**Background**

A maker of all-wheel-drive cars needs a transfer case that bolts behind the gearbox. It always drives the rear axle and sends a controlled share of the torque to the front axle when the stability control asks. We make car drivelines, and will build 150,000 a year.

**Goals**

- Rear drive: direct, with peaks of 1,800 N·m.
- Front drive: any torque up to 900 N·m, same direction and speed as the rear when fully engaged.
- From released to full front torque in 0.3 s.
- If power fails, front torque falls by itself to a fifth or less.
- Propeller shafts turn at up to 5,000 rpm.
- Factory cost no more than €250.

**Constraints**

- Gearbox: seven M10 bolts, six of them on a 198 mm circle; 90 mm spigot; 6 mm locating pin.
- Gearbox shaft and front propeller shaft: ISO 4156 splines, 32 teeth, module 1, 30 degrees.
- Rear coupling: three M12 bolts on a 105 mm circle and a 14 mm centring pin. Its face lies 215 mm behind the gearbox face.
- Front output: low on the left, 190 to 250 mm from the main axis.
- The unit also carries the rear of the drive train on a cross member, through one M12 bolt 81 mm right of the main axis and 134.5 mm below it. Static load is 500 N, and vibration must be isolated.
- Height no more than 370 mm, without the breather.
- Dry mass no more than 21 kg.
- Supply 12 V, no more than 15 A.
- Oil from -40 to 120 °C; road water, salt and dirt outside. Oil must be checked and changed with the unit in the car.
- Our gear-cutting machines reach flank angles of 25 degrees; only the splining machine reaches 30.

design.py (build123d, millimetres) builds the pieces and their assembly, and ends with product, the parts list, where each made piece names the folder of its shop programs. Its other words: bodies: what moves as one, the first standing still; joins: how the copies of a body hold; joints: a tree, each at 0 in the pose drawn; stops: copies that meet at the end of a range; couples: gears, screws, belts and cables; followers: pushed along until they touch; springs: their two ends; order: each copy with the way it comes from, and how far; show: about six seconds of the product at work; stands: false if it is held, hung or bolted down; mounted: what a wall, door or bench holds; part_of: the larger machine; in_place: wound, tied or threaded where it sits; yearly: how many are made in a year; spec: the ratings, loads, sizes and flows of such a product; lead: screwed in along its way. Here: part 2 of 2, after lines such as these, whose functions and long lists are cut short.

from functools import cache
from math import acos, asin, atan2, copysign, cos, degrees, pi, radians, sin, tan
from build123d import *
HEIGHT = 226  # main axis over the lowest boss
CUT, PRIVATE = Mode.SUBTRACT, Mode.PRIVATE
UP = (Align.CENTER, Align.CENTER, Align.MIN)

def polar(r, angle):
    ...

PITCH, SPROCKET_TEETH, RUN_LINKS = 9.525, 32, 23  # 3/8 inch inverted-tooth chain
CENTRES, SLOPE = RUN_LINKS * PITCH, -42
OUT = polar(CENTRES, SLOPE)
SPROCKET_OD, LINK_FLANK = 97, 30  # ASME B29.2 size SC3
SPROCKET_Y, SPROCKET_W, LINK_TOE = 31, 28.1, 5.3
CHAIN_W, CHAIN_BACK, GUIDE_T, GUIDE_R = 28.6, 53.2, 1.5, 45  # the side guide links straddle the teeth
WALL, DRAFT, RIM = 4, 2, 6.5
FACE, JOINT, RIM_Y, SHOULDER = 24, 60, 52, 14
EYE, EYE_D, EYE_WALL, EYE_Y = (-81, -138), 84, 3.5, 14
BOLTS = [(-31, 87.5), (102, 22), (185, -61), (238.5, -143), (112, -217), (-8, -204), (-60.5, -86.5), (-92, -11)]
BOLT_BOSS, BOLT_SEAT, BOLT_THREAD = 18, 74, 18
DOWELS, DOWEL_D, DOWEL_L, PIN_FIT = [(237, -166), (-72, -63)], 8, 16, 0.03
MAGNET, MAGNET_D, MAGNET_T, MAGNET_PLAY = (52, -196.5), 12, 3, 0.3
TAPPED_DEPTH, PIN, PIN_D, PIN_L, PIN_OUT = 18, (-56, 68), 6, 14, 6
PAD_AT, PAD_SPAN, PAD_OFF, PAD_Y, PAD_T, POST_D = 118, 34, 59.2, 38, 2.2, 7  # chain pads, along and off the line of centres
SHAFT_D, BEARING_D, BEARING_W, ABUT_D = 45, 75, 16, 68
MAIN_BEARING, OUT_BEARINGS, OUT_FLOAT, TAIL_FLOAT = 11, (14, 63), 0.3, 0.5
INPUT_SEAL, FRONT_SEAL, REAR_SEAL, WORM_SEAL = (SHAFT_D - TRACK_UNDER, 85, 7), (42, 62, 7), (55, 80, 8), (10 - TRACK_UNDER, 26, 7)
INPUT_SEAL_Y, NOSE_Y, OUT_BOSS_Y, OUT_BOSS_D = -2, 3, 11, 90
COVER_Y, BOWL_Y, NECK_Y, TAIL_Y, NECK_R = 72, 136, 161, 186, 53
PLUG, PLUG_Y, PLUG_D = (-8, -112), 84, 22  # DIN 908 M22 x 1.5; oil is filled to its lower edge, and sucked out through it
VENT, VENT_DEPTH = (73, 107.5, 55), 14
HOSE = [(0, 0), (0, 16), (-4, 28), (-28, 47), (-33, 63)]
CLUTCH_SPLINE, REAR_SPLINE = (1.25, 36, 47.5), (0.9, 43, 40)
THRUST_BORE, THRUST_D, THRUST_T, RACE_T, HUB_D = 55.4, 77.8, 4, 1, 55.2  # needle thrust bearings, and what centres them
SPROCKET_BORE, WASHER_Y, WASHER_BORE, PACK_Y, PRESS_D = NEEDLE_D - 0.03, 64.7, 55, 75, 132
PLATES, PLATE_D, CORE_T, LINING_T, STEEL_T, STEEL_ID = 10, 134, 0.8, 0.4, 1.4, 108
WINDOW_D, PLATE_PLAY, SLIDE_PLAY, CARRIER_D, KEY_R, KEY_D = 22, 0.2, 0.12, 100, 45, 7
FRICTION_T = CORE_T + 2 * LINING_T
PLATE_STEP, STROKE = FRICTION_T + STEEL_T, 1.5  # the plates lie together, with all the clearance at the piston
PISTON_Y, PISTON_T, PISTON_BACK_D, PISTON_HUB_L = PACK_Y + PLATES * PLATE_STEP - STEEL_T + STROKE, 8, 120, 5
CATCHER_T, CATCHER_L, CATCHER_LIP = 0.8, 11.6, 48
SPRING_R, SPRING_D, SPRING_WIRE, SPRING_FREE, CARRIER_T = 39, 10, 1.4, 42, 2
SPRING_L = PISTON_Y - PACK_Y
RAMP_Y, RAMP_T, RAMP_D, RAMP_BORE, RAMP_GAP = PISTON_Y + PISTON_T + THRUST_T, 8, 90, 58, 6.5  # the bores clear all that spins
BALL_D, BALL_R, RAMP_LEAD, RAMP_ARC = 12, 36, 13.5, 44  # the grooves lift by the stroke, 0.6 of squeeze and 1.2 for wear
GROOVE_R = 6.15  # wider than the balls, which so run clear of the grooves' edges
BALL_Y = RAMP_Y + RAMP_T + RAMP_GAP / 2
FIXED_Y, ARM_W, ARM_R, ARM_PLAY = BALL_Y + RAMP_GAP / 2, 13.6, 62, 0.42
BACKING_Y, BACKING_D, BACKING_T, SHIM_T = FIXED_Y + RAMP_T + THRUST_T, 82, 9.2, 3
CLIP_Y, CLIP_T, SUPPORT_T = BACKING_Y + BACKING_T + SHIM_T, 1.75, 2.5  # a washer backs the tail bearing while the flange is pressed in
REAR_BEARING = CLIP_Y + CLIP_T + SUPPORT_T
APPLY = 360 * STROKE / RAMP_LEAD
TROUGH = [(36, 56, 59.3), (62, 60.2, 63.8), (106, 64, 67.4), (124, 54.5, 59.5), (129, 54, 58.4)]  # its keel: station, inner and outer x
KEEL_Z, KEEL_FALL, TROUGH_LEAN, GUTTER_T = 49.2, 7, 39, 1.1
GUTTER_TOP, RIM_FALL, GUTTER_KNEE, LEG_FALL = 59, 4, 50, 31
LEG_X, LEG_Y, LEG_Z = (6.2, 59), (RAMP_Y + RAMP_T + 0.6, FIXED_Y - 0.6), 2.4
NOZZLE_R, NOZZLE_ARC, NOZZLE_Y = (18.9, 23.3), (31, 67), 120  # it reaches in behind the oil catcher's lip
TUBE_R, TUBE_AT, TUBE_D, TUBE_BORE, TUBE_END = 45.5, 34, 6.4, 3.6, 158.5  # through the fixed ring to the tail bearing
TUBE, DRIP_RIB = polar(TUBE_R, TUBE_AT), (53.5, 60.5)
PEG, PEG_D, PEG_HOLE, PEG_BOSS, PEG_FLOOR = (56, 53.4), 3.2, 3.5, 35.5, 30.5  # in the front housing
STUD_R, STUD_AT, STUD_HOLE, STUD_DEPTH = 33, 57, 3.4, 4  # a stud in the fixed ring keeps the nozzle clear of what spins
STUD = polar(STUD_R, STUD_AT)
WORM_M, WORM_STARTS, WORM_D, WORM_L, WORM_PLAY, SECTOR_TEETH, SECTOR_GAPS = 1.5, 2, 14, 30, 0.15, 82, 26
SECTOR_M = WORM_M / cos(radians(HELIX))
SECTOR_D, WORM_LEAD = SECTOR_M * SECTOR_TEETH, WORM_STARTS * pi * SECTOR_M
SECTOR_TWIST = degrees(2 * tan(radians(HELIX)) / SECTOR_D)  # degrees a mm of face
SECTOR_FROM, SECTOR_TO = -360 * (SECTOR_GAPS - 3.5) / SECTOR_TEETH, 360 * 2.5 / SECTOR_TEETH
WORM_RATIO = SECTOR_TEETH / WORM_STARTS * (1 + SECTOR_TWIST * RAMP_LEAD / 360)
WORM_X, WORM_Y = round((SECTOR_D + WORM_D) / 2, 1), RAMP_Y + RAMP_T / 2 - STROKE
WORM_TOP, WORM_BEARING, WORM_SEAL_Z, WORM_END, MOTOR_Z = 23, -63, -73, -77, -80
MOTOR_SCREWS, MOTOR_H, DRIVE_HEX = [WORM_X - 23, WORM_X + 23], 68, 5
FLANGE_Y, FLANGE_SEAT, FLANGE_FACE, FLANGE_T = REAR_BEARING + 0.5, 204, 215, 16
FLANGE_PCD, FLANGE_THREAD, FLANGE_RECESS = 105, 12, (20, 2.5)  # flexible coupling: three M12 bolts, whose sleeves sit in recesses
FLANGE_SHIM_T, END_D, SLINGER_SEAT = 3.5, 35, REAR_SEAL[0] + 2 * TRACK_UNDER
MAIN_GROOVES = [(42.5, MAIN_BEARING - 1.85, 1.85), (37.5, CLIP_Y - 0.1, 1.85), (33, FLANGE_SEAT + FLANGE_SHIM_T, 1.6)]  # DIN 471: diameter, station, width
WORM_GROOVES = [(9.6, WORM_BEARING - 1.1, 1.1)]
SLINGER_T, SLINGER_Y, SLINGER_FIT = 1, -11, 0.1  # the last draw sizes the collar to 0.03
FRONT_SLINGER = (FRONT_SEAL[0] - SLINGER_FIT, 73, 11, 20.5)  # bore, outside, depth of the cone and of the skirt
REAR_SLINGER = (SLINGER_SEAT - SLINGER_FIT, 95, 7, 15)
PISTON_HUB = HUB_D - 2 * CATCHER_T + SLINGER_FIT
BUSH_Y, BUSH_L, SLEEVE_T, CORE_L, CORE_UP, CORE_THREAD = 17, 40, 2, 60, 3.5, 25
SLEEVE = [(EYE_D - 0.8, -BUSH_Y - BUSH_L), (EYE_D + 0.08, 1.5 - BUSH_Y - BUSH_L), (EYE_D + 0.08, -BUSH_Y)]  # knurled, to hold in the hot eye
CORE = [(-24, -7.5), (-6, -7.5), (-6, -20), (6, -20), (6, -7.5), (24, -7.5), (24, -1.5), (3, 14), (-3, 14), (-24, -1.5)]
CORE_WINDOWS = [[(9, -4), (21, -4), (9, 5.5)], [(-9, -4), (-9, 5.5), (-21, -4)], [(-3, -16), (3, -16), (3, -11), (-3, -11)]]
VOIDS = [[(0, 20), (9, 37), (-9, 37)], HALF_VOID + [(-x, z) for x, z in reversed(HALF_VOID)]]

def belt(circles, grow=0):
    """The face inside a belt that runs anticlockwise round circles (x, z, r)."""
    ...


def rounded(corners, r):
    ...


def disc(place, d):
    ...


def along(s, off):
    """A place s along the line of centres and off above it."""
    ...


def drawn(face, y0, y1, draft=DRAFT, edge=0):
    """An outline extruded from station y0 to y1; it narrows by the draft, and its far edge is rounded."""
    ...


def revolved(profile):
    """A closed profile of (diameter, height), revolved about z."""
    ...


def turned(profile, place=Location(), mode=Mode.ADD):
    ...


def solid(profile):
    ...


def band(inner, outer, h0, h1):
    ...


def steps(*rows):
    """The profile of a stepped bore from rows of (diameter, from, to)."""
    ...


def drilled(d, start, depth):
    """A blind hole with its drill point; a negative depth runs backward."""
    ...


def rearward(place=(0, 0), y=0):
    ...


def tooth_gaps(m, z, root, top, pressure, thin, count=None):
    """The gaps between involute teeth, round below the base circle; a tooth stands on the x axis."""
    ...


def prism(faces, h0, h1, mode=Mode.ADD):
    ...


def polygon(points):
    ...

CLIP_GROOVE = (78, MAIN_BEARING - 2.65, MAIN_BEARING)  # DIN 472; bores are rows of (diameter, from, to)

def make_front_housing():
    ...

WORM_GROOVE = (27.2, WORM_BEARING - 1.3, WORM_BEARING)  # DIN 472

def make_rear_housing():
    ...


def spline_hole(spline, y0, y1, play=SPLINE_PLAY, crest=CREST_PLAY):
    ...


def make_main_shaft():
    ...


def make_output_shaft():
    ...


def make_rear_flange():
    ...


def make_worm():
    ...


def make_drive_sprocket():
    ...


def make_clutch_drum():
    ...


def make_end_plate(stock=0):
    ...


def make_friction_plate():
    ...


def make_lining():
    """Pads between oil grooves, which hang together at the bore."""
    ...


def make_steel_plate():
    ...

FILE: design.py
def make_piston(stock=0):
    """Its rim is bevelled to clear the worm."""
    back, hub = PISTON_T + stock, PISTON_HUB + 2 * stock
    with BuildPart() as piston:
        turned(solid([(CARRIER_D + 0.8, CARRIER_T), (CARRIER_D + 1.5, -stock), (PRESS_D, -stock), (PRESS_D, PISTON_T - 3), (PRESS_D - 0.6, PISTON_T - 3),
                      (PISTON_BACK_D - 4 * stock, back), (hub, back), (hub, PISTON_T + PISTON_HUB_L)]))
        spline_hole(CLUTCH_SPLINE, 0, PISTON_T + PISTON_HUB_L, SLIDE_PLAY)
        with PolarLocations(KEY_R, 3, 60):
            Hole(KEY_D / 2)
        with PolarLocations(23.1, 6, 180 / CLUTCH_SPLINE[1]):  # in place of six teeth, oil passages to the plates
            Hole(4.4 / 2)
    return piston.part


def catcher_cup(inset, mouth=0):
    with BuildPart() as cup:
        turned(steps((HUB_D - 2 * inset, mouth, CATCHER_L - inset)))
        fillet(cup.edges().group_by(Axis.Z)[-1], 3 * CATCHER_T - inset)
    return cup.part

def make_oil_catcher():
    """It spins with the piston, and its lip holds the gutter's oil in, until that has run forward to the plates."""
    with BuildPart() as catcher:
        add(catcher_cup(0))
        add(catcher_cup(CATCHER_T), mode=CUT)
        Hole(CATCHER_LIP / 2)
    return catcher.part

def make_spring_carrier():
    """Three tubes guide the springs through the plates; three hollow pegs key it to the piston."""
    with BuildPart() as carrier:
        turned(band(52, CARRIER_D, 0, CARRIER_T))
        for k in range(3):
            turned([(SPRING_D + 0.6, 0), (SPRING_D + 4.6, 0), (SPRING_D + 4.1, -26), (SPRING_D + 1.1, -26)], Location(polar(SPRING_R, 120 * k)))
            turned(solid([(KEY_D - 0.4, CARRIER_T), (KEY_D - 0.6, CARRIER_T + 4)]), Location(polar(KEY_R, 120 * k + 60)))
            turned(solid([(3.4, 0), (3.2, CARRIER_T + 4)]), Location(polar(KEY_R, 120 * k + 60)), CUT)
    return carrier.part


def make_return_spring():
    return revolved(band(SPRING_D - 2 * SPRING_WIRE, SPRING_D, 0, SPRING_L))


def ramp_grooves(side):
    """Three helical grooves about the balls' middle plane: behind it for side 1, before it for side -1."""
    path = Pos(0, 0, BALL_D / 2 + 0.02 - GROOVE_R) * Edge.make_helix(RAMP_LEAD, RAMP_LEAD * RAMP_ARC / 360, BALL_R).mirror(Plane.XY)
    with BuildPart(mode=PRIVATE) as groove:
        with BuildSketch(Plane(path @ 0, x_dir=(1, 0, 0), z_dir=path % 0)):
            Circle(GROOVE_R)
        sweep(path=path, is_frenet=True)
        with Locations(path @ 0, path @ 1):
            Sphere(GROOVE_R + 0.02)
    add([Rot(0, 0, 120 * k) * Rot(90 - 90 * side, 0, 0) * groove.part for k in range(3)], mode=CUT)


def moving_ring_blank(stock=0):
    with BuildPart() as ring:
        with BuildSketch(Plane.XY.offset(-RAMP_GAP / 2)) as flat:
            Circle(SECTOR_D / 2 + WORM_M)
            Polygon((0, 0), *[polar(2 * SECTOR_D, a) for a in (SECTOR_FROM, (SECTOR_FROM + SECTOR_TO) / 2, SECTOR_TO)], align=None, mode=Mode.INTERSECT)
            Circle(RAMP_D / 2)
            fillet(flat.vertices().filter_by(lambda v: Vector(v.X, v.Y).length < RAMP_D / 2 + 1 and abs(v.Y) > 1), 3)
            Circle(RAMP_BORE / 2, mode=CUT)
        extrude(amount=-RAMP_T - stock)
    return ring.part


def make_moving_ring():
    """The sector's teeth lean by the worm's lead angle."""
    front, face = RAMP_Y - 1, RAMP_T + 2
    gaps = tooth_gaps(SECTOR_M, SECTOR_TEETH, SECTOR_D - 2.5 * WORM_M, SECTOR_D + 2.3 * WORM_M, 20.4, WORM_PLAY, SECTOR_GAPS)
    place = Location((0, 0, front - BALL_Y), SECTOR_FROM - 180 / SECTOR_TEETH + SECTOR_TWIST * (front - WORM_Y))
    with BuildPart() as ring:
        add(moving_ring_blank())
        ramp_grooves(-1)
        add([place * Solid.extrude_linear_with_rotation(gap, (0, 0, 0), (0, 0, face), SECTOR_TWIST * face) for gap in gaps], mode=CUT)
    return ring.part


def fixed_ring_blank(stock=0):
    """Its arm takes the ramps' torque, and its ear holds the gutter's tube."""
    with BuildPart() as ring:
        with BuildSketch(Plane.XY.offset(RAMP_GAP / 2)) as flat:
            Circle(RAMP_D / 2)
            Rectangle(ARM_W, ARM_R, align=(Align.CENTER, Align.MIN))
            add(disc(polar(TUBE_R, -TUBE_AT), TUBE_D + 4.4))
            fillet(flat.vertices().filter_by(lambda v: v.Y > 1 or v.Y < -1 and Vector(v.X, v.Y).length < RAMP_D / 2 + 0.1), 3)
            Circle(RAMP_BORE / 2, mode=CUT)
            add(disc(polar(TUBE_R, -TUBE_AT), TUBE_D + 0.2), mode=CUT)
        extrude(amount=RAMP_T + stock)
    return ring.part


def make_fixed_ring():
    with BuildPart() as ring:
        add(fixed_ring_blank())
        ramp_grooves(1)
        turned(drilled(STUD_HOLE, RAMP_GAP / 2, STUD_DEPTH), Location(polar(STUD_R, -STUD_AT)), CUT)
    return ring.part


def make_thrust_ring(stock=0):
    with BuildPart() as ring:
        turned(steps((HUB_D + 2 * stock, -THRUST_T, -stock), (BACKING_D, -stock, BACKING_T)))
        spline_hole(REAR_SPLINE, -THRUST_T, BACKING_T)
    return ring.part


def make_chain_pad():
    """A shoe between two eyes, which sit on posts of the front housing."""
    height, eye_r = COVER_Y - WALL - PAD_Y - 0.6, PAD_OFF - CHAIN_BACK - 0.2
    with BuildPart() as pad:
        with BuildSketch() as flat:
            with GridLocations(PAD_SPAN, 0, 2, 1):
                Circle(eye_r)
            with Locations((0, PAD_T / 2 - eye_r)):
                Rectangle(PAD_SPAN, PAD_T)
            fillet(flat.vertices().filter_by(lambda v: abs(v.Y + eye_r - PAD_T) < 0.01), 0.8)
        extrude(amount=height, taper=0.6)
        for x in (-PAD_SPAN / 2, PAD_SPAN / 2):
            turned(solid([(POST_D + 0.3, 0), (POST_D - 0.5, height)]), Pos(x, 0), CUT)
    return pad.part


def under_rim():
    """All that lies below the gutter's rim, which falls gently to the rear, and steeply inward of the knee."""
    side = Plane.XZ * polygon([(-50, -99), (120, -99), (120, 0), (GUTTER_KNEE, 0), (-50, -(50 + GUTTER_KNEE) * tan(radians(LEG_FALL)))])
    return Solid.extrude(Pos(0, 0, GUTTER_TOP) * side, (0, 200, -200 * tan(radians(RIM_FALL))))


def flared(corners, floor):
    """A solid that rises 25 from a sloping floor; each corner is (x, y) and how far it moves out on the way."""
    ends = [[(x + k * dx, y + k * dy, floor(x + k * dx, y + k * dy) + 25 * k) for x, y, dx, dy in corners] for k in (0, 1)]
    return Solid.make_loft([Wire.make_polygon(end) for end in ends], ruled=True)


def gutter_body(inset):
    """Trough and leg; with the wall as inset, the channel in them."""
    (x0, x1), (y0, y1), start, out = LEG_X, LEG_Y, TROUGH[0][0], 0.3
    rows = [(y + way * inset, inner + 0.4 * inset, outer - inset, -way * out) for (y, inner, outer), way in zip(TROUGH, (1, 0, 0, 0, -1))]
    lean = -25 * tan(radians(TROUGH_LEAN))
    with BuildPart() as body:
        add(flared([(x, y, out, dy) for y, _, x, dy in rows] + [(x, y, lean, dy) for y, x, _, dy in reversed(rows)],
                   lambda x, y: KEEL_Z + inset - (y - start) * tan(radians(KEEL_FALL))))
        add(flared([(x - i * inset, y - 0.8 * j * inset, i * out, j * out) for x, y, i, j in ((x0, y0, -1, -1), (x1, y0, 1, -1), (x1, y1, 1, 1), (x0, y1, -1, 1))],
                   lambda x, y: LEG_Z + 1.2 * inset + (x - x0) * tan(radians(LEG_FALL))))
        add(drawn(disc((0, 0), 2 * (NOZZLE_R[0] - 0.1 + 0.8 * inset)), y0 - 1, y1 + 1, 0), mode=CUT)
    return body.part


def gutter_channel():
    """A weir in the leg keeps the tube's mouth under oil."""
    x, z = TUBE
    return gutter_body(GUTTER_T) - drawn(polygon([(x - 3.7, z - 8), (x - 2.1, z - 8), (x - 2.3, z + 2.5), (x - 3.5, z + 2.5)]), LEG_Y[0], LEG_Y[1], 0)


def nozzle_section(inset):
    (inner, outer), (a, b) = NOZZLE_R, NOZZLE_ARC
    wedge = polygon([(0, 0), polar(2 * outer, a + 3.5 * inset), polar(2 * outer, b - 3.5 * inset)])
    return ((disc((0, 0), 2 * (outer - inset)) - disc((0, 0), 2 * (inner + inset))) & wedge).face()


def gutter_bores():
    """The passages of the nozzle and the tube."""
    return drawn(nozzle_section(0.8), NOZZLE_Y, LEG_Y[0] + 1, 0.6), drawn(disc(TUBE, TUBE_BORE), TUBE_END, LEG_Y[1] - 1, 0.6)


def make_oil_gutter():
    """It catches what the chain throws up, and pours it into the oil catcher and onto the tail bearing."""
    with BuildPart() as gutter:
        add(gutter_body(0) & under_rim())
        add([drawn(disc(PEG, PEG_D), TROUGH[0][0] + 0.5, PEG_FLOOR + 0.5, 0), drawn(nozzle_section(0), LEG_Y[0] + 0.3, NOZZLE_Y, 0.6),
             drawn(disc(TUBE, TUBE_D), LEG_Y[1] - 0.3, TUBE_END, 0.6), drawn(disc(STUD, PEG_D), LEG_Y[1] - 0.3, FIXED_Y + STUD_DEPTH - 1, 0.6)])
        add(gutter_channel(), mode=CUT)
        add(list(gutter_bores()), mode=CUT)
    return gutter.part


# ---- Slingers and mount bush

def slinger_line(bore, outside, cone, skirt):
    """The middle of the sheet: collar, cone and skirt, as (r, z)."""
    collar, rim = (bore + SLINGER_T) / 2, (outside - SLINGER_T) / 2
    return [(collar, 8), (collar, -2), (rim, cone), (rim, skirt)]


def make_slinger(*sizes):
    with BuildPart() as slinger:
        with BuildSketch(Plane.XZ):
            with BuildLine():
                FilletPolyline(slinger_line(*sizes), radius=2.5 * SLINGER_T)
            trace(line_width=SLINGER_T)
        revolve(axis=Axis.Z)
    return slinger.part


def core_section():
    return rounded([(x, z + CORE_UP) for x, z in CORE], 1.5)


def make_mount_core():
    with BuildPart() as core:
        with BuildSketch():
            add(core_section())
            with Locations((0, CORE_UP)):
                add([rounded(corners, 0.8) for corners in CORE_WINDOWS], mode=CUT)
                Circle(10.2 / 2, mode=CUT)
        extrude(amount=-CORE_L)
        turned(steps((12, -CORE_THREAD, 0)), Pos(0, CORE_UP), CUT)
    return core.part


def make_mount_sleeve():
    return revolved([*SLEEVE, *[(EYE_D - 2 * SLEEVE_T, SLEEVE[k][1]) for k in (-1, 0)]])


def make_mount_rubber():
    with BuildPart() as rubber:
        with BuildSketch(Plane.XY.offset(-BUSH_Y)):
            Circle(EYE_D / 2 - SLEEVE_T)
            add([rounded(corners, 1.2) for corners in VOIDS], mode=CUT)
        extrude(amount=-BUSH_L)
        prism([offset(core_section(), 1.2, mode=PRIVATE).face()], -BUSH_Y, -1.5)
        prism([core_section()], -CORE_L, 0, CUT)
    return rubber.part


# ---- Bought parts

def ring(bore, outside, width):
    return revolved(band(bore, outside, 0, width))


def ball_bearing(bore, outside, width, balls):
    """The inner ring, and the outer ring with its balls."""
    middle, room = (bore + outside) / 4, (outside - bore) / 2
    with BuildPart() as inner:
        turned(band(bore, bore + 0.6 * room, 0, width))
        with Locations((0, 0, width / 2)):
            Torus(middle, 0.29 * room + 0.03, mode=CUT)
    with BuildPart() as outer:
        turned(band(outside - 0.6 * room, outside, 0, width))
        with Locations((0, 0, width / 2)), PolarLocations(middle, balls):
            Sphere(0.29 * room)
    return inner.part, outer.part


def roller_bearing(bore, outside, width, rollers):
    """It takes the chain's pull at the input; ribs on both rings locate the shaft."""
    middle, room = (bore + outside) / 4, (outside - bore) / 2
    with BuildPart() as inner:
        turned(band(bore, bore + 0.7 * room, 0, width))
        turned(band(bore + 0.5 * room - 0.04, outside, width / 4 - 0.03, 3 * width / 4 + 0.03), mode=CUT)
    with BuildPart() as outer:
        turned(band(outside - 0.6 * room, outside, 0, width))
        with Locations((0, 0, width / 2)), PolarLocations(middle, rollers):
            Cylinder(room / 4, width / 2)
    return inner.part, outer.part


SPROCKET_BEARING_BORE = 50  # shaft diameter, inside the needles
SPROCKET_BEARING_OD = 58  # outside diameter, once pressed in
SPROCKET_BEARING_L = 25  # width
SPROCKET_BEARING_NEEDLE = 3  # needle diameter
SPROCKET_BEARING_N = 43  # needles
SPROCKET_BEARING_WALL = 1.0  # cup wall


def make_sprocket_bearing_cup():
    with BuildPart() as cup:
        Cylinder(SPROCKET_BEARING_OD / 2, SPROCKET_BEARING_L)
        fillet(cup.edges().filter_by(GeomType.CIRCLE), 0.8 * SPROCKET_BEARING_WALL)  # drawn and rolled over
        Cylinder(SPROCKET_BEARING_OD / 2 - SPROCKET_BEARING_WALL, SPROCKET_BEARING_L - 2 * SPROCKET_BEARING_WALL, mode=Mode.SUBTRACT)
        Cylinder(SPROCKET_BEARING_BORE / 2 + 0.2 * SPROCKET_BEARING_NEEDLE, SPROCKET_BEARING_L, mode=Mode.SUBTRACT)  # the lips keep the cage in
    return Pos(0, 0, SPROCKET_BEARING_L / 2) * cup.part


def make_sprocket_bearing_needles():
    middle, room = (SPROCKET_BEARING_BORE + SPROCKET_BEARING_NEEDLE) / 2, SPROCKET_BEARING_L - 2 * SPROCKET_BEARING_WALL
    with BuildPart() as needles:
        Cylinder(middle + 0.25 * SPROCKET_BEARING_NEEDLE, room - 0.2)  # the cage
        Cylinder(middle - 0.2 * SPROCKET_BEARING_NEEDLE, room, mode=Mode.SUBTRACT)
        with PolarLocations(middle, SPROCKET_BEARING_N):
            Cylinder(SPROCKET_BEARING_NEEDLE / 2 - 0.01, room - 0.4 * SPROCKET_BEARING_NEEDLE - 0.6)
    return Pos(0, 0, SPROCKET_BEARING_L / 2) * needles.part


WORM_NEEDLE_BORE = 8  # shaft diameter, inside the needles
WORM_NEEDLE_OD = 12  # outside diameter, once pressed in
WORM_NEEDLE_L = 8  # width
WORM_NEEDLE_NEEDLE = 1.5  # needle diameter
WORM_NEEDLE_N = 15  # needles
WORM_NEEDLE_WALL = 0.5  # cup wall


def make_worm_needle_cup():
    with BuildPart() as cup:
        Cylinder(WORM_NEEDLE_OD / 2, WORM_NEEDLE_L)
        fillet(cup.edges().filter_by(GeomType.CIRCLE), 0.8 * WORM_NEEDLE_WALL)  # drawn and rolled over
        Cylinder(WORM_NEEDLE_OD / 2 - WORM_NEEDLE_WALL, WORM_NEEDLE_L - 2 * WORM_NEEDLE_WALL, mode=Mode.SUBTRACT)
        Cylinder(WORM_NEEDLE_BORE / 2 + 0.2 * WORM_NEEDLE_NEEDLE, WORM_NEEDLE_L, mode=Mode.SUBTRACT)  # the lips keep the cage in
    return Pos(0, 0, WORM_NEEDLE_L / 2) * cup.part


def make_worm_needle_needles():
    middle, room = (WORM_NEEDLE_BORE + WORM_NEEDLE_NEEDLE) / 2, WORM_NEEDLE_L - 2 * WORM_NEEDLE_WALL
    with BuildPart() as needles:
        Cylinder(middle + 0.25 * WORM_NEEDLE_NEEDLE, room - 0.2)  # the cage
        Cylinder(middle - 0.2 * WORM_NEEDLE_NEEDLE, room, mode=Mode.SUBTRACT)
        with PolarLocations(middle, WORM_NEEDLE_N):
            Cylinder(WORM_NEEDLE_NEEDLE / 2 - 0.01, room - 0.4 * WORM_NEEDLE_NEEDLE - 0.6)
    return Pos(0, 0, WORM_NEEDLE_L / 2) * needles.part


def make_thrust_bearing():
    """Needles between two hardened races; the race on z = 0 is centred on what spins, and its collar guides the rest."""
    needle = THRUST_T - 2 * RACE_T
    with BuildPart() as bearing:
        turned([(THRUST_BORE, 0), (THRUST_D - 2, 0), (THRUST_D - 2, RACE_T), (THRUST_BORE + 1.6, RACE_T), (THRUST_BORE + 1.6, THRUST_T - 0.5), (THRUST_BORE, THRUST_T - 0.5)])
        turned(band(RAMP_BORE, THRUST_D, THRUST_T - RACE_T, THRUST_T))
        with Locations((0, 0, THRUST_T / 2)), PolarLocations((THRUST_BORE + THRUST_D) / 4, 48):
            Cylinder(needle / 2 + 0.02, 7, rotation=(0, 90, 0))
    return bearing.part


def lip_seal(shaft, bore, w):
    """Air side on z = 0; the lip is drawn as it sits on the shaft."""
    case = [(bore - 1, 0), (bore, 0.1 * w), (bore, 0.9 * w), (bore - 1, w), (bore - 4, w), (bore - 4, 0.28 * w)]
    lip = [(0.6, 0.28), (0.5, 0.42), (0.8, 0.62), (0.8, 0.8), (0.46, 0.95), (0, 0.72), (0.3, 0.3), (0, 0.1), (0.1, 0)]
    return revolved(case + [(shaft + a * w, b * w) for a, b in lip])


def circlip(groove, t, width, lug, side=1):
    """DIN 471 on a shaft, or with side -1 DIN 472 in a bore, as it sits in its groove."""
    r = groove / 2
    with BuildPart() as clip:
        with BuildSketch():
            add(disc((0, 0.2 * width * side), groove + 1.6 * width * side) - disc((0, 0), groove) if side > 0 else disc((0, 0), groove) - disc((0, -0.2 * width), groove - 1.6 * width))
            add((disc((0, 0), groove + lug * (side + 1)) - disc((0, 0), groove + lug * (side - 1))) & Rectangle(2.4 * lug, groove, align=(Align.CENTER, Align.MAX), mode=PRIVATE))
            Rectangle(0.8 * lug, groove, align=(Align.CENTER, Align.MAX), mode=CUT)
            with Locations([(x * 0.8 * lug, -((r + side * 0.6 * lug) ** 2 - (0.8 * lug) ** 2) ** 0.5) for x in (-1, 1)]):
                Circle(0.19 * lug, mode=CUT)
        extrude(amount=t)
    return clip.part


def hexagon(flats, z0, z1, mode=Mode.ADD):
    prism([polygon([polar(flats / 2 / cos(pi / 6), 60 * k) for k in range(6)])], z0, z1, mode)


def flange_bolt(d, length, flats, head):
    with BuildPart() as bolt:
        turned(solid([(d - 1.5, -length), (d, 1 - length), (d, 0), (2.25 * d, 0), (2.25 * d, 1.2), (flats, 2.3)]))
        hexagon(flats, 1, head)
    return bolt.part


def dowel(d, length):
    return revolved(solid([(0.8 * d, 0), (d, 0.1 * d), (d, length - 0.1 * d), (0.8 * d, length)]))


def make_oil_plug():
    with BuildPart() as plug:
        turned(solid([(PLUG_D - 2, -14), (PLUG_D, -13), (PLUG_D, 0), (27, 0), (27, 3.5), (26, 4)]))
        hexagon(10, -3.5, 4, CUT)
    return plug.part


def make_vent_nipple():
    with BuildPart() as nipple:
        turned(solid([(5, -5), (5, 3), (4.4, 3), (4.4, 7), (5.4, 7), (4.4, 11), (5.4, 11), (3.8, 15)]))
        hexagon(8, 0, 3)
        Hole(2.5 / 2)
    return nipple.part


def make_vent_hose():
    with BuildPart() as hose:
        with BuildLine(Plane.XZ):
            FilletPolyline(HOSE, radius=14)
        with BuildSketch():
            Circle(4)
            Circle(2, mode=CUT)
        sweep()
    return hose.part


def link_toes(angle):
    """The toes of the two links at a pin; their flanks lie 3/8 of a pitch from it."""
    half = [((0.375 * PITCH - 0.05) / cos(radians(angle)) - depth * tan(radians(angle)), depth) for depth in (-0.6, LINK_TOE)]
    return polygon(half + [(-x, y) for x, y in reversed(half)])


def make_chain():
    """The first sprocket is on the origin, the second along x; on them the toes spread to seat in the gaps."""
    turn, wheels = 360 / SPROCKET_TEETH, [(0, 0, 0), (CENTRES, 0, 0)]
    r = PITCH / 2 / sin(radians(turn / 2))
    half = [Pos(k * PITCH, -r) * link_toes(LINK_FLANK) for k in range(RUN_LINKS + 1)]
    half += [Pos(CENTRES, 0) * Rot(0, 0, k * turn) * Pos(0, -r) * link_toes(LINK_FLANK - turn / 2) for k in range(1, SPROCKET_TEETH // 2)]
    with BuildPart() as chain:
        with BuildSketch():
            add(belt(wheels, CHAIN_BACK) - belt(wheels, SPROCKET_OD / 2 + 0.2))
            add(half + [Pos(CENTRES, 0) * Rot(0, 0, 180) * toes for toes in half])
        extrude(amount=CHAIN_W / 2, both=True)
        for side in (1, -1):
            prism((belt(wheels, CHAIN_BACK) - belt(wheels, GUIDE_R)).faces(), side * (CHAIN_W + GUIDE_T) / 2 - GUIDE_T / 2, side * (CHAIN_W + GUIDE_T) / 2 + GUIDE_T / 2)
    return chain.part


def make_motor():
    """The actuator: a brushless motor with its control module and plug. Its face is z = 0."""
    with BuildPart() as motor:
        with BuildSketch():
            add(belt([(0, 0, 29), (-23, 0, 8), (0, 0, 29), (23, 0, 8)]))
        extrude(amount=-MOTOR_H)
        turned(steps((25.9, 0, 1.4), (22, 1.4, 4.7), (25.9, 4.7, 6)))
        with Locations((-48, 0, -MOTOR_H)):
            Box(32, 52, 22, align=UP)
        with Locations((-26, 16, -MOTOR_H), (-26, -16, -MOTOR_H)):
            Box(22, 16, 22, align=UP)
        with BuildSketch(Plane.YZ.offset(-64)):
            with Locations((0, 11 - MOTOR_H)):
                RectangleRounded(26, 14, 3)
                RectangleRounded(22, 10, 1, mode=CUT)
                with GridLocations(5, 0, 4, 1):  # plus, minus and the two bus wires
                    Circle(0.8)
        extrude(amount=-12)
        turned(steps((9.1, -12, 0), (13, 0, 6)), mode=CUT)
        with Locations([(x - WORM_X, 0) for x in MOTOR_SCREWS]):
            Hole(6.6 / 2)
    return motor.part


def make_motor_shaft():
    with BuildPart() as shaft:
        turned(steps((9, -11.9, WORM_END - MOTOR_Z - 0.5)))
        hexagon(DRIVE_HEX, 0, WORM_END - MOTOR_Z + 6)
    return shaft.part


def on(y=0, place=(0, 0), turn=0):
    """On an axis that runs rearward."""
    return Pos(0, 0, HEIGHT) * rearward(place, y) * Rot(0, 0, turn)


def forward(y=0, place=(0, 0)):
    return on(y, place) * Rot(180, 0, 0)


def upright(z, x=WORM_X):
    return Pos(x, WORM_Y, HEIGHT + z)


MESH = 180 / SPROCKET_TEETH - SLOPE  # both sprockets have a gap where the chain runs on

FRICTION_YS = [PACK_Y + k * PLATE_STEP for k in range(PLATES)]

if __name__ == "__main__":
    inner, outer = ball_bearing(SHAFT_D, BEARING_D, BEARING_W, 13)
    worm_inner, worm_outer = ball_bearing(10, 26, 8, 7)
    input_inner, input_outer = roller_bearing(SHAFT_D, BEARING_D, BEARING_W, 19)
    bearings = [on(REAR_BEARING), *[on(y, OUT) for y in OUT_BEARINGS]]
    friction_plate, lining, steel_plate, thrust_bearing = make_friction_plate(), make_lining(), make_steel_plate(), make_thrust_bearing()
    pad, spring, ball, case_bolt, motor_bolt = make_chain_pad(), make_return_spring(), Sphere(BALL_D / 2), flange_bolt(8, 30, 13, 8.1), flange_bolt(6, MOTOR_H + 12, 10, 6.6)
    assembly = Compound(children=[
        Pos(0, 0, HEIGHT) * make_front_housing(),  # Front housing-1
        Pos(0, 0, HEIGHT) * make_rear_housing(),  # Rear housing-1
        *[on(BOLT_SEAT, place) * case_bolt for place in BOLTS],  # Case bolt
        *[on(JOINT - DOWEL_L / 2, place) * dowel(DOWEL_D, DOWEL_L) for place in DOWELS],  # Dowel
        on(-PIN_OUT, PIN) * dowel(PIN_D, PIN_L),  # Locating pin-1
        on(JOINT - MAGNET_T - MAGNET_PLAY, MAGNET) * Cylinder(MAGNET_D / 2, MAGNET_T, align=UP),  # Magnet-1
        on(PLUG_Y, PLUG) * ring(PLUG_D + 0.2, 27, 1.5),  # Plug ring-1
        on(PLUG_Y + 1.5, PLUG) * make_oil_plug(),  # Oil plug-1
        Pos(0, 0, HEIGHT) * Pos(*VENT) * make_vent_nipple(),  # Vent nipple-1
        Pos(0, 0, HEIGHT + 3) * Pos(*VENT) * make_vent_hose(),  # Vent hose-1
        forward(0, EYE) * make_mount_core(),  # Mount core-1
        forward(0, EYE) * make_mount_rubber(),  # Mount rubber-1
        forward(0, EYE) * make_mount_sleeve(),  # Mount sleeve-1
        on(MAIN_BEARING) * input_inner,  # Input bearing inner ring-1
        on(MAIN_BEARING) * input_outer,  # Input bearing outer ring-1
        *[place * inner for place in bearings],  # Bearing inner ring
        *[place * outer for place in bearings],  # Bearing outer ring
        on(MAIN_BEARING - 2.5) * circlip(CLIP_GROOVE[0], 2.5, 6.6, 7.8, -1),  # Bearing circlip-1
        on(INPUT_SEAL_Y) * lip_seal(*INPUT_SEAL),  # Input seal-1
        on(NOSE_Y, OUT) * lip_seal(*FRONT_SEAL),  # Front seal-1
        forward(TAIL_Y) * lip_seal(*REAR_SEAL),  # Rear seal-1
        on() * make_main_shaft(),  # Main shaft-1
        on(MAIN_BEARING - 1.75) * circlip(MAIN_GROOVES[0][0], 1.75, 4.7, 6.7),  # Input circlip-1
        on(MAIN_BEARING + BEARING_W) * ring(SHAFT_D + 0.1, 62, 4),  # Front thrust washer-1
        on(SPROCKET_Y + 1) * make_sprocket_bearing_cup(),  # Sprocket bearing cup-1
        on(SPROCKET_Y + 1) * make_sprocket_bearing_needles(),  # Sprocket bearing needles-1
        on(turn=MESH) * make_drive_sprocket(),  # Drive sprocket-1
        on(turn=MESH) * make_clutch_drum(),  # Clutch drum-1
        on(SPROCKET_Y + SPROCKET_W / 2, turn=-SLOPE) * make_chain(),  # Chain-1
        *[on(PAD_Y, along(PAD_AT, side * PAD_OFF), 90 + 90 * side - SLOPE) * pad for side in (1, -1)],  # Chain pad
        on(0, OUT, MESH) * make_output_shaft(),  # Output shaft-1
        on(SLINGER_Y, OUT) * make_slinger(*FRONT_SLINGER),  # Front slinger-1
        on(WASHER_Y + 0.1) * ring(WASHER_BORE, 78, 1),  # Rear thrust washer-1
        on() * make_end_plate(),  # End plate-1
        *[on(y + LINING_T) * friction_plate for y in FRICTION_YS],  # Friction plate
        *[on(y + dy) * lining for y in FRICTION_YS for dy in (0, LINING_T + CORE_T)],  # Lining
        *[on(y + FRICTION_T, turn=MESH) * steel_plate for y in FRICTION_YS[:-1]],  # Steel plate
        *[on(PACK_Y) * Location(polar(SPRING_R, 120 * k)) * spring for k in range(3)],  # Return spring
        on(PISTON_Y) * make_spring_carrier(),  # Spring carrier-1
        on(PISTON_Y) * make_piston(),  # Piston-1
        on(PISTON_Y + PISTON_T) * make_oil_catcher(),  # Oil catcher-1
        *[place * thrust_bearing for place in (on(RAMP_Y - THRUST_T), forward(BACKING_Y))],  # Thrust bearing
        on(BALL_Y) * make_moving_ring(),  # Moving ramp ring-1
        *[on(BALL_Y) * Location(polar(BALL_R, 120 * k)) * ball for k in range(3)],  # Ramp ball
        Pos(0, 0, HEIGHT) * make_oil_gutter(),  # Oil gutter-1
        on(BALL_Y) * make_fixed_ring(),  # Fixed ramp ring-1
        on(BACKING_Y) * make_thrust_ring(),  # Thrust ring-1
        on(CLIP_Y - SHIM_T) * ring(REAR_SPLINE[2] + 0.1, 50, SHIM_T),  # Clutch shim-1
        on(CLIP_Y) * circlip(MAIN_GROOVES[1][0], CLIP_T, 4.4, 6),  # Clutch circlip-1
        on(CLIP_Y + CLIP_T) * ring(REAR_SPLINE[2] + 0.1, 50, SUPPORT_T),  # Support washer-1
        on(turn=26 * 360 / REAR_SPLINE[1]) * make_rear_flange(),  # Rear flange-1
        forward(TAIL_Y + 9.5) * make_slinger(*REAR_SLINGER),  # Rear slinger-1
        on(FLANGE_SEAT - 2) * Torus((END_D + 3) / 2, 3.5 / 2),  # Flange O-ring-1
        on(FLANGE_SEAT) * ring(END_D + 0.1, 47, FLANGE_SHIM_T),  # Flange shim-1
        on(FLANGE_SEAT + FLANGE_SHIM_T) * circlip(MAIN_GROOVES[2][0], 1.5, 3.9, 5.6),  # Flange circlip-1
        upright(0) * Rot(0, 0, 180) * make_worm(),  # Worm-1
        upright(WORM_TOP) * make_worm_needle_cup(),  # Worm needle cup-1
        upright(WORM_TOP) * make_worm_needle_needles(),  # Worm needles-1
        upright(WORM_BEARING) * worm_inner,  # Worm bearing inner ring-1
        upright(WORM_BEARING) * worm_outer,  # Worm bearing outer ring-1
        upright(WORM_BEARING - 1) * circlip(WORM_GROOVES[0][0], 1, 1.8, 3.3),  # Worm circlip-1
        upright(WORM_BEARING - 1.2) * circlip(WORM_GROOVE[0], 1.2, 2.8, 4.7, -1),  # Worm bore circlip-1
        upright(WORM_SEAL_Z) * lip_seal(*WORM_SEAL),  # Worm seal-1
        upright(MOTOR_Z + 3.05) * Torus(24 / 2, 2.5 / 2),  # Motor O-ring-1
        upright(MOTOR_Z) * Rot(0, 0, 180) * make_motor(),  # Motor-1
        upright(MOTOR_Z) * make_motor_shaft(),  # Motor shaft-1
        *[upright(MOTOR_Z - MOTOR_H, x) * Rot(180, 0, 0) * motor_bolt for x in MOTOR_SCREWS],  # Motor bolt
    ])


def made(name, material, finish, **more):
    return {name: {"folder": name.lower().replace(" ", "_"), "material": material, "finish": finish, **more}}


def bought(name, sold_as, material="steel", finish="bright steel", **more):
    return {name: {"bought": sold_as, "material": material, "finish": finish, **more}}


def thread(d, pitch, start, end):
    return [{"male": True, "d": d, "pitch": pitch, "from": [0, 0, start], "to": [0, 0, end]}]


def copies(name, count):
    return [f"{name}-{k + 1}" for k in range(count)]


def put(way, *names, travel=260):
    return {"put": list(names), "from": way, "travel": travel}


REAR, FRONT, ABOVE, BELOW = [0, 1, 0], [0, -1, 0], [0, 0, 1], [0, 0, -1]
MAIN_AXIS = {"at": [0, JOINT, HEIGHT], "axis": REAR}
CLIP = {"material": "spring steel", "finish": "blackened steel", "flexible": True}
RUBBER = {"material": "rubber FKM", "finish": "black rubber"}  # for hot oil and 15 m/s at the lips
MOTOR = "brushless actuator motor 12 V 150 W 0.8 N m with control module and plug"
LINED = [[f"Friction plate-{k + 1}", f"Lining-{2 * k + 1}", f"Lining-{2 * k + 2}"] for k in range(PLATES)]
PACK = [plate for k in range(PLATES) for plate in (LINED[k], [f"Steel plate-{k + 1}"])][:-1]
BEARING = [["Input bearing inner ring-1", "Input bearing outer ring-1"], *[[f"Bearing inner ring-{k + 1}", f"Bearing outer ring-{k + 1}"] for k in range(3)]]
INNER, OUTER = zip(*BEARING)  # input, rear flange, and the front output's two

product = {
    "name": "Active transfer case",
    "yearly": 150000,
    "part_of": "all-wheel-drive car",
    "stands": False,
    "mounted": ["Front housing-1"],
    "pieces": {
        **made("Front housing", "aluminium A380", "cast aluminium"),
        **made("Rear housing", "aluminium A380", "cast aluminium"),
        **made("Main shaft", "case-hardening steel 16MnCr5", "steel"),
        **made("Output shaft", "case-hardening steel 16MnCr5", "steel"),
        **made("Rear flange", "steel C45", "steel"),
        **made("Worm", "case-hardening steel 16MnCr5", "steel"),
        **made("Drive sprocket", "case-hardening steel 16MnCr5", "steel"),
        **made("Clutch drum", "structural steel S355", "steel"),  # the cold-forming grade S355MC
        **made("End plate", "sintered steel", "grey steel"),
        **made("Friction plate", "spring steel", "grey steel"),
        **made("Lining", "card", "dark brown card"),  # resin-bonded friction paper, bought as cured sheet
        **made("Steel plate", "steel C45", "steel"),
        **made("Return spring", "spring steel", "spring steel"),
        **made("Spring carrier", "PA6-GF30", "black plastic"),
        **made("Piston", "sintered steel", "grey steel"),
        **made("Oil catcher", "steel DC01", "steel"),
        **made("Moving ramp ring", "sintered steel", "grey steel"),
        **made("Fixed ramp ring", "sintered steel", "grey steel"),
        **made("Thrust ring", "sintered steel", "grey steel"),
        **made("Chain pad", "PA6", "#c9b25a plastic"),
        **made("Oil gutter", "PA6-GF30", "black plastic"),
        **made("Front slinger", "steel DC01", "black paint"),
        **made("Rear slinger", "steel DC01", "black paint"),
        **made("Mount core", "aluminium 6063-T6", "aluminium"),
        **made("Mount sleeve", "mild steel S235", "blackened steel"),
        **made("Mount rubber", "rubber NR", "black rubber"),
        **bought("Case bolt", "hex flange bolt M8 x 30, class 8.8, zinc plated, with locking patch, DIN 6921", finish="zinc steel", threads=thread(8, 1.25, -2.5, -30)),
        **bought("Motor bolt", "hex flange bolt M6 x 80, class 8.8, zinc plated, with locking patch", finish="zinc steel", threads=thread(6, 1, -62, -80)),
        "Dowel": {"bought": "ISO2338 8x16"},
        "Locating pin": {"bought": "ISO2338 6x14"},
        "Magnet": {"bought": "MAGNET 12x3"},  # ferrite, which bears hot oil
        "Ramp ball": {"bought": "BALL 12"},
        **bought("Plug ring", "flat sealing ring DIN 7603 22 x 27 x 1.5, copper", "copper", "copper"),
        **bought("Oil plug", "screw plug DIN908 M22x1.5", finish="zinc steel", threads=thread(PLUG_D, 1.5, -2.25, -14)),
        **bought("Vent nipple", "hose barb fitting M5 with thread sealant, hose 4 mm", finish="blackened steel", threads=thread(5, 0.8, -0.8, -5)),
        **bought("Vent hose", "formed rubber hose 4 x 8, NBR", "rubber NBR", "black rubber"),
        **bought("Input bearing inner ring", "cylindrical roller bearing NUP1009 C3, 45 x 75 x 16", "bearing steel 100Cr6"),
        **bought("Input bearing outer ring", "cylindrical roller bearing NUP1009 C3, 45 x 75 x 16", "bearing steel 100Cr6"),
        **bought("Bearing inner ring", "ball bearing 6009 C3, 45 x 75 x 16", "bearing steel 100Cr6"),
        **bought("Bearing outer ring", "ball bearing 6009 C3, 45 x 75 x 16", "bearing steel 100Cr6"),
        **bought("Worm bearing inner ring", "ball bearing 6000, 10 x 26 x 8", "bearing steel 100Cr6"),
        **bought("Worm bearing outer ring", "ball bearing 6000, 10 x 26 x 8", "bearing steel 100Cr6"),
        **bought("Sprocket bearing cup", "drawn cup needle bearing HK5025, 50 x 58 x 25"),
        **bought("Sprocket bearing needles", "drawn cup needle bearing HK5025, 50 x 58 x 25"),
        **bought("Worm needle cup", "drawn cup needle bearing HK0808, 8 x 12 x 8"),
        **bought("Worm needles", "drawn cup needle bearing HK0808, 8 x 12 x 8"),
        **bought("Thrust bearing", "needle thrust bearing with two hardened races, 55.4 x 77.8 x 4", "bearing steel 100Cr6"),
        **bought("Front thrust washer", "hardened thrust washer 45 x 62 x 4", "bearing steel 100Cr6"),
        **bought("Rear thrust washer", "hardened thrust washer AS5578, 55 x 78 x 1", "bearing steel 100Cr6"),
        **bought("Clutch shim", "shim ring 40 x 50, graded 2.6 to 3.6"),
        **bought("Support washer", "support washer DIN 988 S 40 x 50 x 2.5"),
        **bought("Flange shim", "shim ring 35 x 47, graded 2.9 to 4.1"),
        **bought("Bearing circlip", "bore circlip DIN 472 75 x 2.5", **CLIP),
        **bought("Worm bore circlip", "bore circlip DIN 472 26 x 1.2", **CLIP),
        **bought("Input circlip", "shaft circlip DIN 471 45 x 1.75", **CLIP),
        **bought("Clutch circlip", "shaft circlip DIN 471 40 x 1.75", **CLIP),
        **bought("Flange circlip", "shaft circlip DIN 471 35 x 1.5", **CLIP),
        **bought("Worm circlip", "shaft circlip DIN 471 10 x 1", **CLIP),
        **bought("Input seal", "rotary shaft seal 45 x 85 x 7, type AS, FKM", **RUBBER),
        **bought("Front seal", "rotary shaft seal 42 x 62 x 7, type AS, FKM", **RUBBER),
        **bought("Rear seal", "rotary shaft seal 55 x 80 x 8, type AS, FKM", **RUBBER),
        **bought("Worm seal", "rotary shaft seal 10 x 26 x 7, type AS, FKM", **RUBBER),
        **bought("Flange O-ring", "O-ring 34.5 x 3.5, FKM", **RUBBER),
        **bought("Motor O-ring", "O-ring 21.5 x 2.5, FKM", **RUBBER),
        **bought("Chain", "inverted-tooth chain, 3/8 inch pitch, 1 1/8 inch wide, side guides, 78 links", finish="dark steel"),
        **bought("Motor", MOTOR, "aluminium", "aluminium", grams=1100),
        **bought("Motor shaft", MOTOR),
    },
    "bodies": {  # every plate floats on its spline as the last one does, and needle cages turn at half speed
        "case": ["Front housing-1"],
        "main": ["Main shaft-1", *INNER[:2], "Input circlip-1", "Front thrust washer-1", "Sprocket bearing needles-1",
                 "Rear thrust washer-1", "End plate-1", *copies("Return spring", 3), "Thrust bearing-2", "Thrust ring-1", "Clutch shim-1", "Clutch circlip-1",
                 "Support washer-1", "Rear flange-1", "Rear slinger-1", "Flange O-ring-1", "Flange shim-1", "Flange circlip-1", *sum(LINED[:-1], [])],
        "last plate": LINED[-1],
        "drum": ["Drive sprocket-1", "Sprocket bearing cup-1", "Clutch drum-1", *copies("Steel plate", PLATES - 1)],
        "output": ["Output shaft-1", *INNER[2:], "Front slinger-1"],
        "worm": ["Worm-1", "Worm needles-1", "Worm bearing inner ring-1", "Worm circlip-1", "Motor shaft-1"],
        "ramp": ["Moving ramp ring-1"],
        "balls": copies("Ramp ball", 3),
        "piston": ["Piston-1", "Spring carrier-1", "Oil catcher-1", "Thrust bearing-1"],
    },
    "joins": [
        *[[a, "Front housing-1", "press"] for a in ("Dowel-1", "Dowel-2", "Locating pin-1", "Mount sleeve-1", OUTER[0], OUTER[2], "Input seal-1", "Front seal-1")],
        *[[a, "Rear housing-1", "press"] for a in ("Worm bearing outer ring-1", "Rear seal-1", "Worm needle cup-1", "Worm seal-1")],
        *[[a, "Output shaft-1", "press"] for a in (*INNER[2:], "Front slinger-1")],
        *[[a, "Rear flange-1", "press"] for a in (INNER[1], "Rear slinger-1")],
        [INNER[0], "Main shaft-1", "press"], ["Worm bearing inner ring-1", "Worm-1", "press"], ["Sprocket bearing cup-1", "Drive sprocket-1", "press"],
        ["Vent hose-1", "Vent nipple-1", "press"], ["Mount rubber-1", "Mount core-1", "overmould"], ["Mount rubber-1", "Mount sleeve-1", "overmould"],
        ["Oil catcher-1", "Piston-1", "press"],
        ["Clutch drum-1", "Drive sprocket-1", "weld"],  # by laser, all round and through the sheet
        ["Rear housing-1", "Front housing-1", "glue"],  # a bead of silicone that only seals, while the bolts hold
        *[[face, core, "glue"] for core, *faces in LINED for face in faces],
    ],
    "joints": [
        {"name": "input", "type": "hinge", "on": "case", "moves": "main", **MAIN_AXIS},
        {"name": "drum", "type": "hinge", "on": "case", "moves": "drum", **MAIN_AXIS},
        {"name": "front output", "type": "hinge", "on": "case", "moves": "output", "at": [OUT[0], JOINT, HEIGHT + OUT[1]], "axis": REAR},
        # The ranges end where the plates touch; the ring turns about 16 degrees more to squeeze them to the rated force
        {"name": "motor", "type": "hinge", "on": "case", "moves": "worm", "at": [WORM_X, WORM_Y, HEIGHT], "axis": ABOVE, "range": [0, APPLY * WORM_RATIO]},
        {"name": "ramp", "type": "screw", "on": "case", "moves": "ramp", **MAIN_AXIS, "pitch": -RAMP_LEAD, "range": [0, APPLY]},
        {"name": "balls", "type": "screw", "on": "case", "moves": "balls", **MAIN_AXIS, "pitch": -RAMP_LEAD, "range": [0, APPLY / 2]},
        {"name": "plate float", "type": "slide", "on": "main", "moves": "last plate", **MAIN_AXIS, "range": [0, STROKE]},
        {"name": "piston", "type": "slide", "on": "main", "moves": "piston", "at": MAIN_AXIS["at"], "axis": FRONT, "range": [0, STROKE]},
    ],
    "stops": [{"joint": "piston", "at": STROKE, "between": ["Piston-1", f"Lining-{2 * PLATES}"]},
              {"joint": "ramp", "at": 0, "between": ["Moving ramp ring-1", "Rear housing-1"]}],
    "couples": [
        {"follows": "front output", "drive": "drum", "between": ["Output shaft-1", "Drive sprocket-1"], "belt": "Chain-1"},
        {"follows": "ramp", "drive": "motor", "ratio": 1 / WORM_RATIO, "starts": WORM_STARTS, "between": ["Moving ramp ring-1", "Worm-1"]},
        {"follows": "balls", "drive": "ramp", "ratio": 0.5, "between": ["Ramp ball-1", "Moving ramp ring-1"], "friction": True},  # their orbit; they also spin
    ],
    "followers": [
        {"joint": "piston", "between": ["Thrust bearing-1", "Moving ramp ring-1"], "toward": -1},
    ],
    "springs": [{"copy": f"Return spring-{k + 1}", "from": ["main", [x, PACK_Y, HEIGHT - z]], "to": ["piston", [x, PISTON_Y, HEIGHT - z]]}
                for k, (x, z) in enumerate(polar(SPRING_R, a) for a in (0, 120, 240))],
    "order": [
        {"put": ["Front housing-1"]},
        {"group": "bush", "steps": [{"put": ["Mount core-1", "Mount sleeve-1"]}, {"put": ["Mount rubber-1"], "in_place": "poured"}]},  # moulded and cured between the two
        put(FRONT, "@bush"), put(FRONT, "Locating pin-1"), put(REAR, *copies("Dowel", 2), "Magnet-1"),
        put(FRONT, *BEARING[0]), put(FRONT, "Bearing circlip-1"), put(REAR, *BEARING[2]),
        {"group": "shaft", "steps": [{"put": ["Main shaft-1"]}, put(FRONT, "Front thrust washer-1")]},
        put(REAR, "@shaft"), put(FRONT, "Input circlip-1"),
        {"group": "chain drive", "steps": [{"put": ["Drive sprocket-1"]}, put(REAR, "Clutch drum-1"), put(FRONT, "Sprocket bearing cup-1", "Sprocket bearing needles-1"),
                                           put(FRONT, "Output shaft-1"), put(REAR, *BEARING[3]),
                                           {"put": ["Chain-1"], "in_place": "wound"}]},  # endless, looped over both sprockets before they are drawn apart
        put(REAR, "@chain drive"), put(REAR, *copies("Chain pad", 2)), put(REAR, "Rear thrust washer-1"), put(REAR, "End plate-1"),
        *[{"group": f"lined {k + 1}", "steps": [{"put": [core]}, put(FRONT, a), put(REAR, b)]} for k, (core, a, b) in enumerate(LINED)],
        *[put(REAR, plate[0] if k % 2 else f"@lined {k // 2 + 1}") for k, plate in enumerate(PACK)],
        {"group": "piston", "steps": [{"put": ["Piston-1"]}, put(REAR, "Oil catcher-1"), put(FRONT, "Spring carrier-1"), put(FRONT, *copies("Return spring", 3))]},
        put(REAR, "@piston"), put(REAR, "Thrust bearing-1"), put(REAR, "Moving ramp ring-1"), put(REAR, *copies("Ramp ball", 3)),
        {"put": ["Oil gutter-1"], "path": [[0, 5, 0], [0.85, 0, 1], [0, 260, 0]]},  # its nozzle drops into the shaft's waist
        *[put(REAR, a) for a in ("Fixed ramp ring-1", "Thrust bearing-2", "Thrust ring-1", "Clutch shim-1", "Clutch circlip-1", "Support washer-1")],
        {"group": "cover", "steps": [{"put": ["Rear housing-1"]}, put(BELOW, "Worm needle cup-1", "Worm needles-1")]},
        put(REAR, "@cover"), put(REAR, *copies("Case bolt", len(BOLTS))), put(REAR, *BEARING[1]), put(REAR, "Rear seal-1"),

        {"group": "worm", "steps": [{"put": ["Worm-1"]}, put(BELOW, "Worm bearing inner ring-1", "Worm bearing outer ring-1"), put(BELOW, "Worm circlip-1")]},
        {**put(BELOW, "@worm", travel=130), "lead": WORM_LEAD, "at": [WORM_X, WORM_Y, HEIGHT]},  # only the worm turns, while its bearing is pressed straight in
        put(BELOW, "Worm bore circlip-1"), put(BELOW, "Worm seal-1"),
        {"group": "motor", "steps": [{"put": ["Motor-1", "Motor shaft-1"]}, put(ABOVE, "Motor O-ring-1")]},
        put(BELOW, "@motor"), put(BELOW, *copies("Motor bolt", 2)),
        {"group": "flange", "steps": [{"put": ["Rear flange-1"]}, put(FRONT, "Rear slinger-1")]},
        *[put(REAR, a) for a in ("@flange", "Flange O-ring-1", "Flange shim-1", "Flange circlip-1", "Plug ring-1", "Oil plug-1")],
        *[put(FRONT, a) for a in ("Input seal-1", "Front seal-1", "Front slinger-1")],
        put(ABOVE, "Vent nipple-1"), put(ABOVE, "Vent hose-1"),
    ],
    "spec": {
        "work": [{"drive": "motor", "by": "motor", "out": "piston", "travel": STROKE, "newtons": 7600, "rated": 800}],  # 1000 N m on 18 faces at a friction value of 0.12
        "loads": [{"joint": "input", "newton_metres": 2000}, {"joint": "front output", "newton_metres": 1000}],
        "grams": 19000, "mates": [["Front housing-1", "M10"], ["Rear flange-1", f"M{FLANGE_THREAD}"], ["Rear flange-1", f"PCD {FLANGE_PCD}"]], "volts": 12, "watts": 150,
        "flows": [{"of": "air", "bar": 0.1, "in": [VENT[0], VENT[1], HEIGHT + VENT[2] - VENT_DEPTH - 2], "out": [VENT[0] + HOSE[-1][0] + 0.6, VENT[1], HEIGHT + VENT[2] + HOSE[-1][1] + 1], "bore": 2}],
    },
    "show": [
        {"move": {"input": 360}, "seconds": 1.5, "steady": True},
        {"move": {"motor": APPLY * WORM_RATIO, "input": 720}, "seconds": 1.5, "steady": True},
        {"move": {"input": 1440, "drum": 720}, "seconds": 3, "steady": True},
        {"move": {"motor": 0, "input": 1800}, "seconds": 1.5, "steady": True},
    ],
}
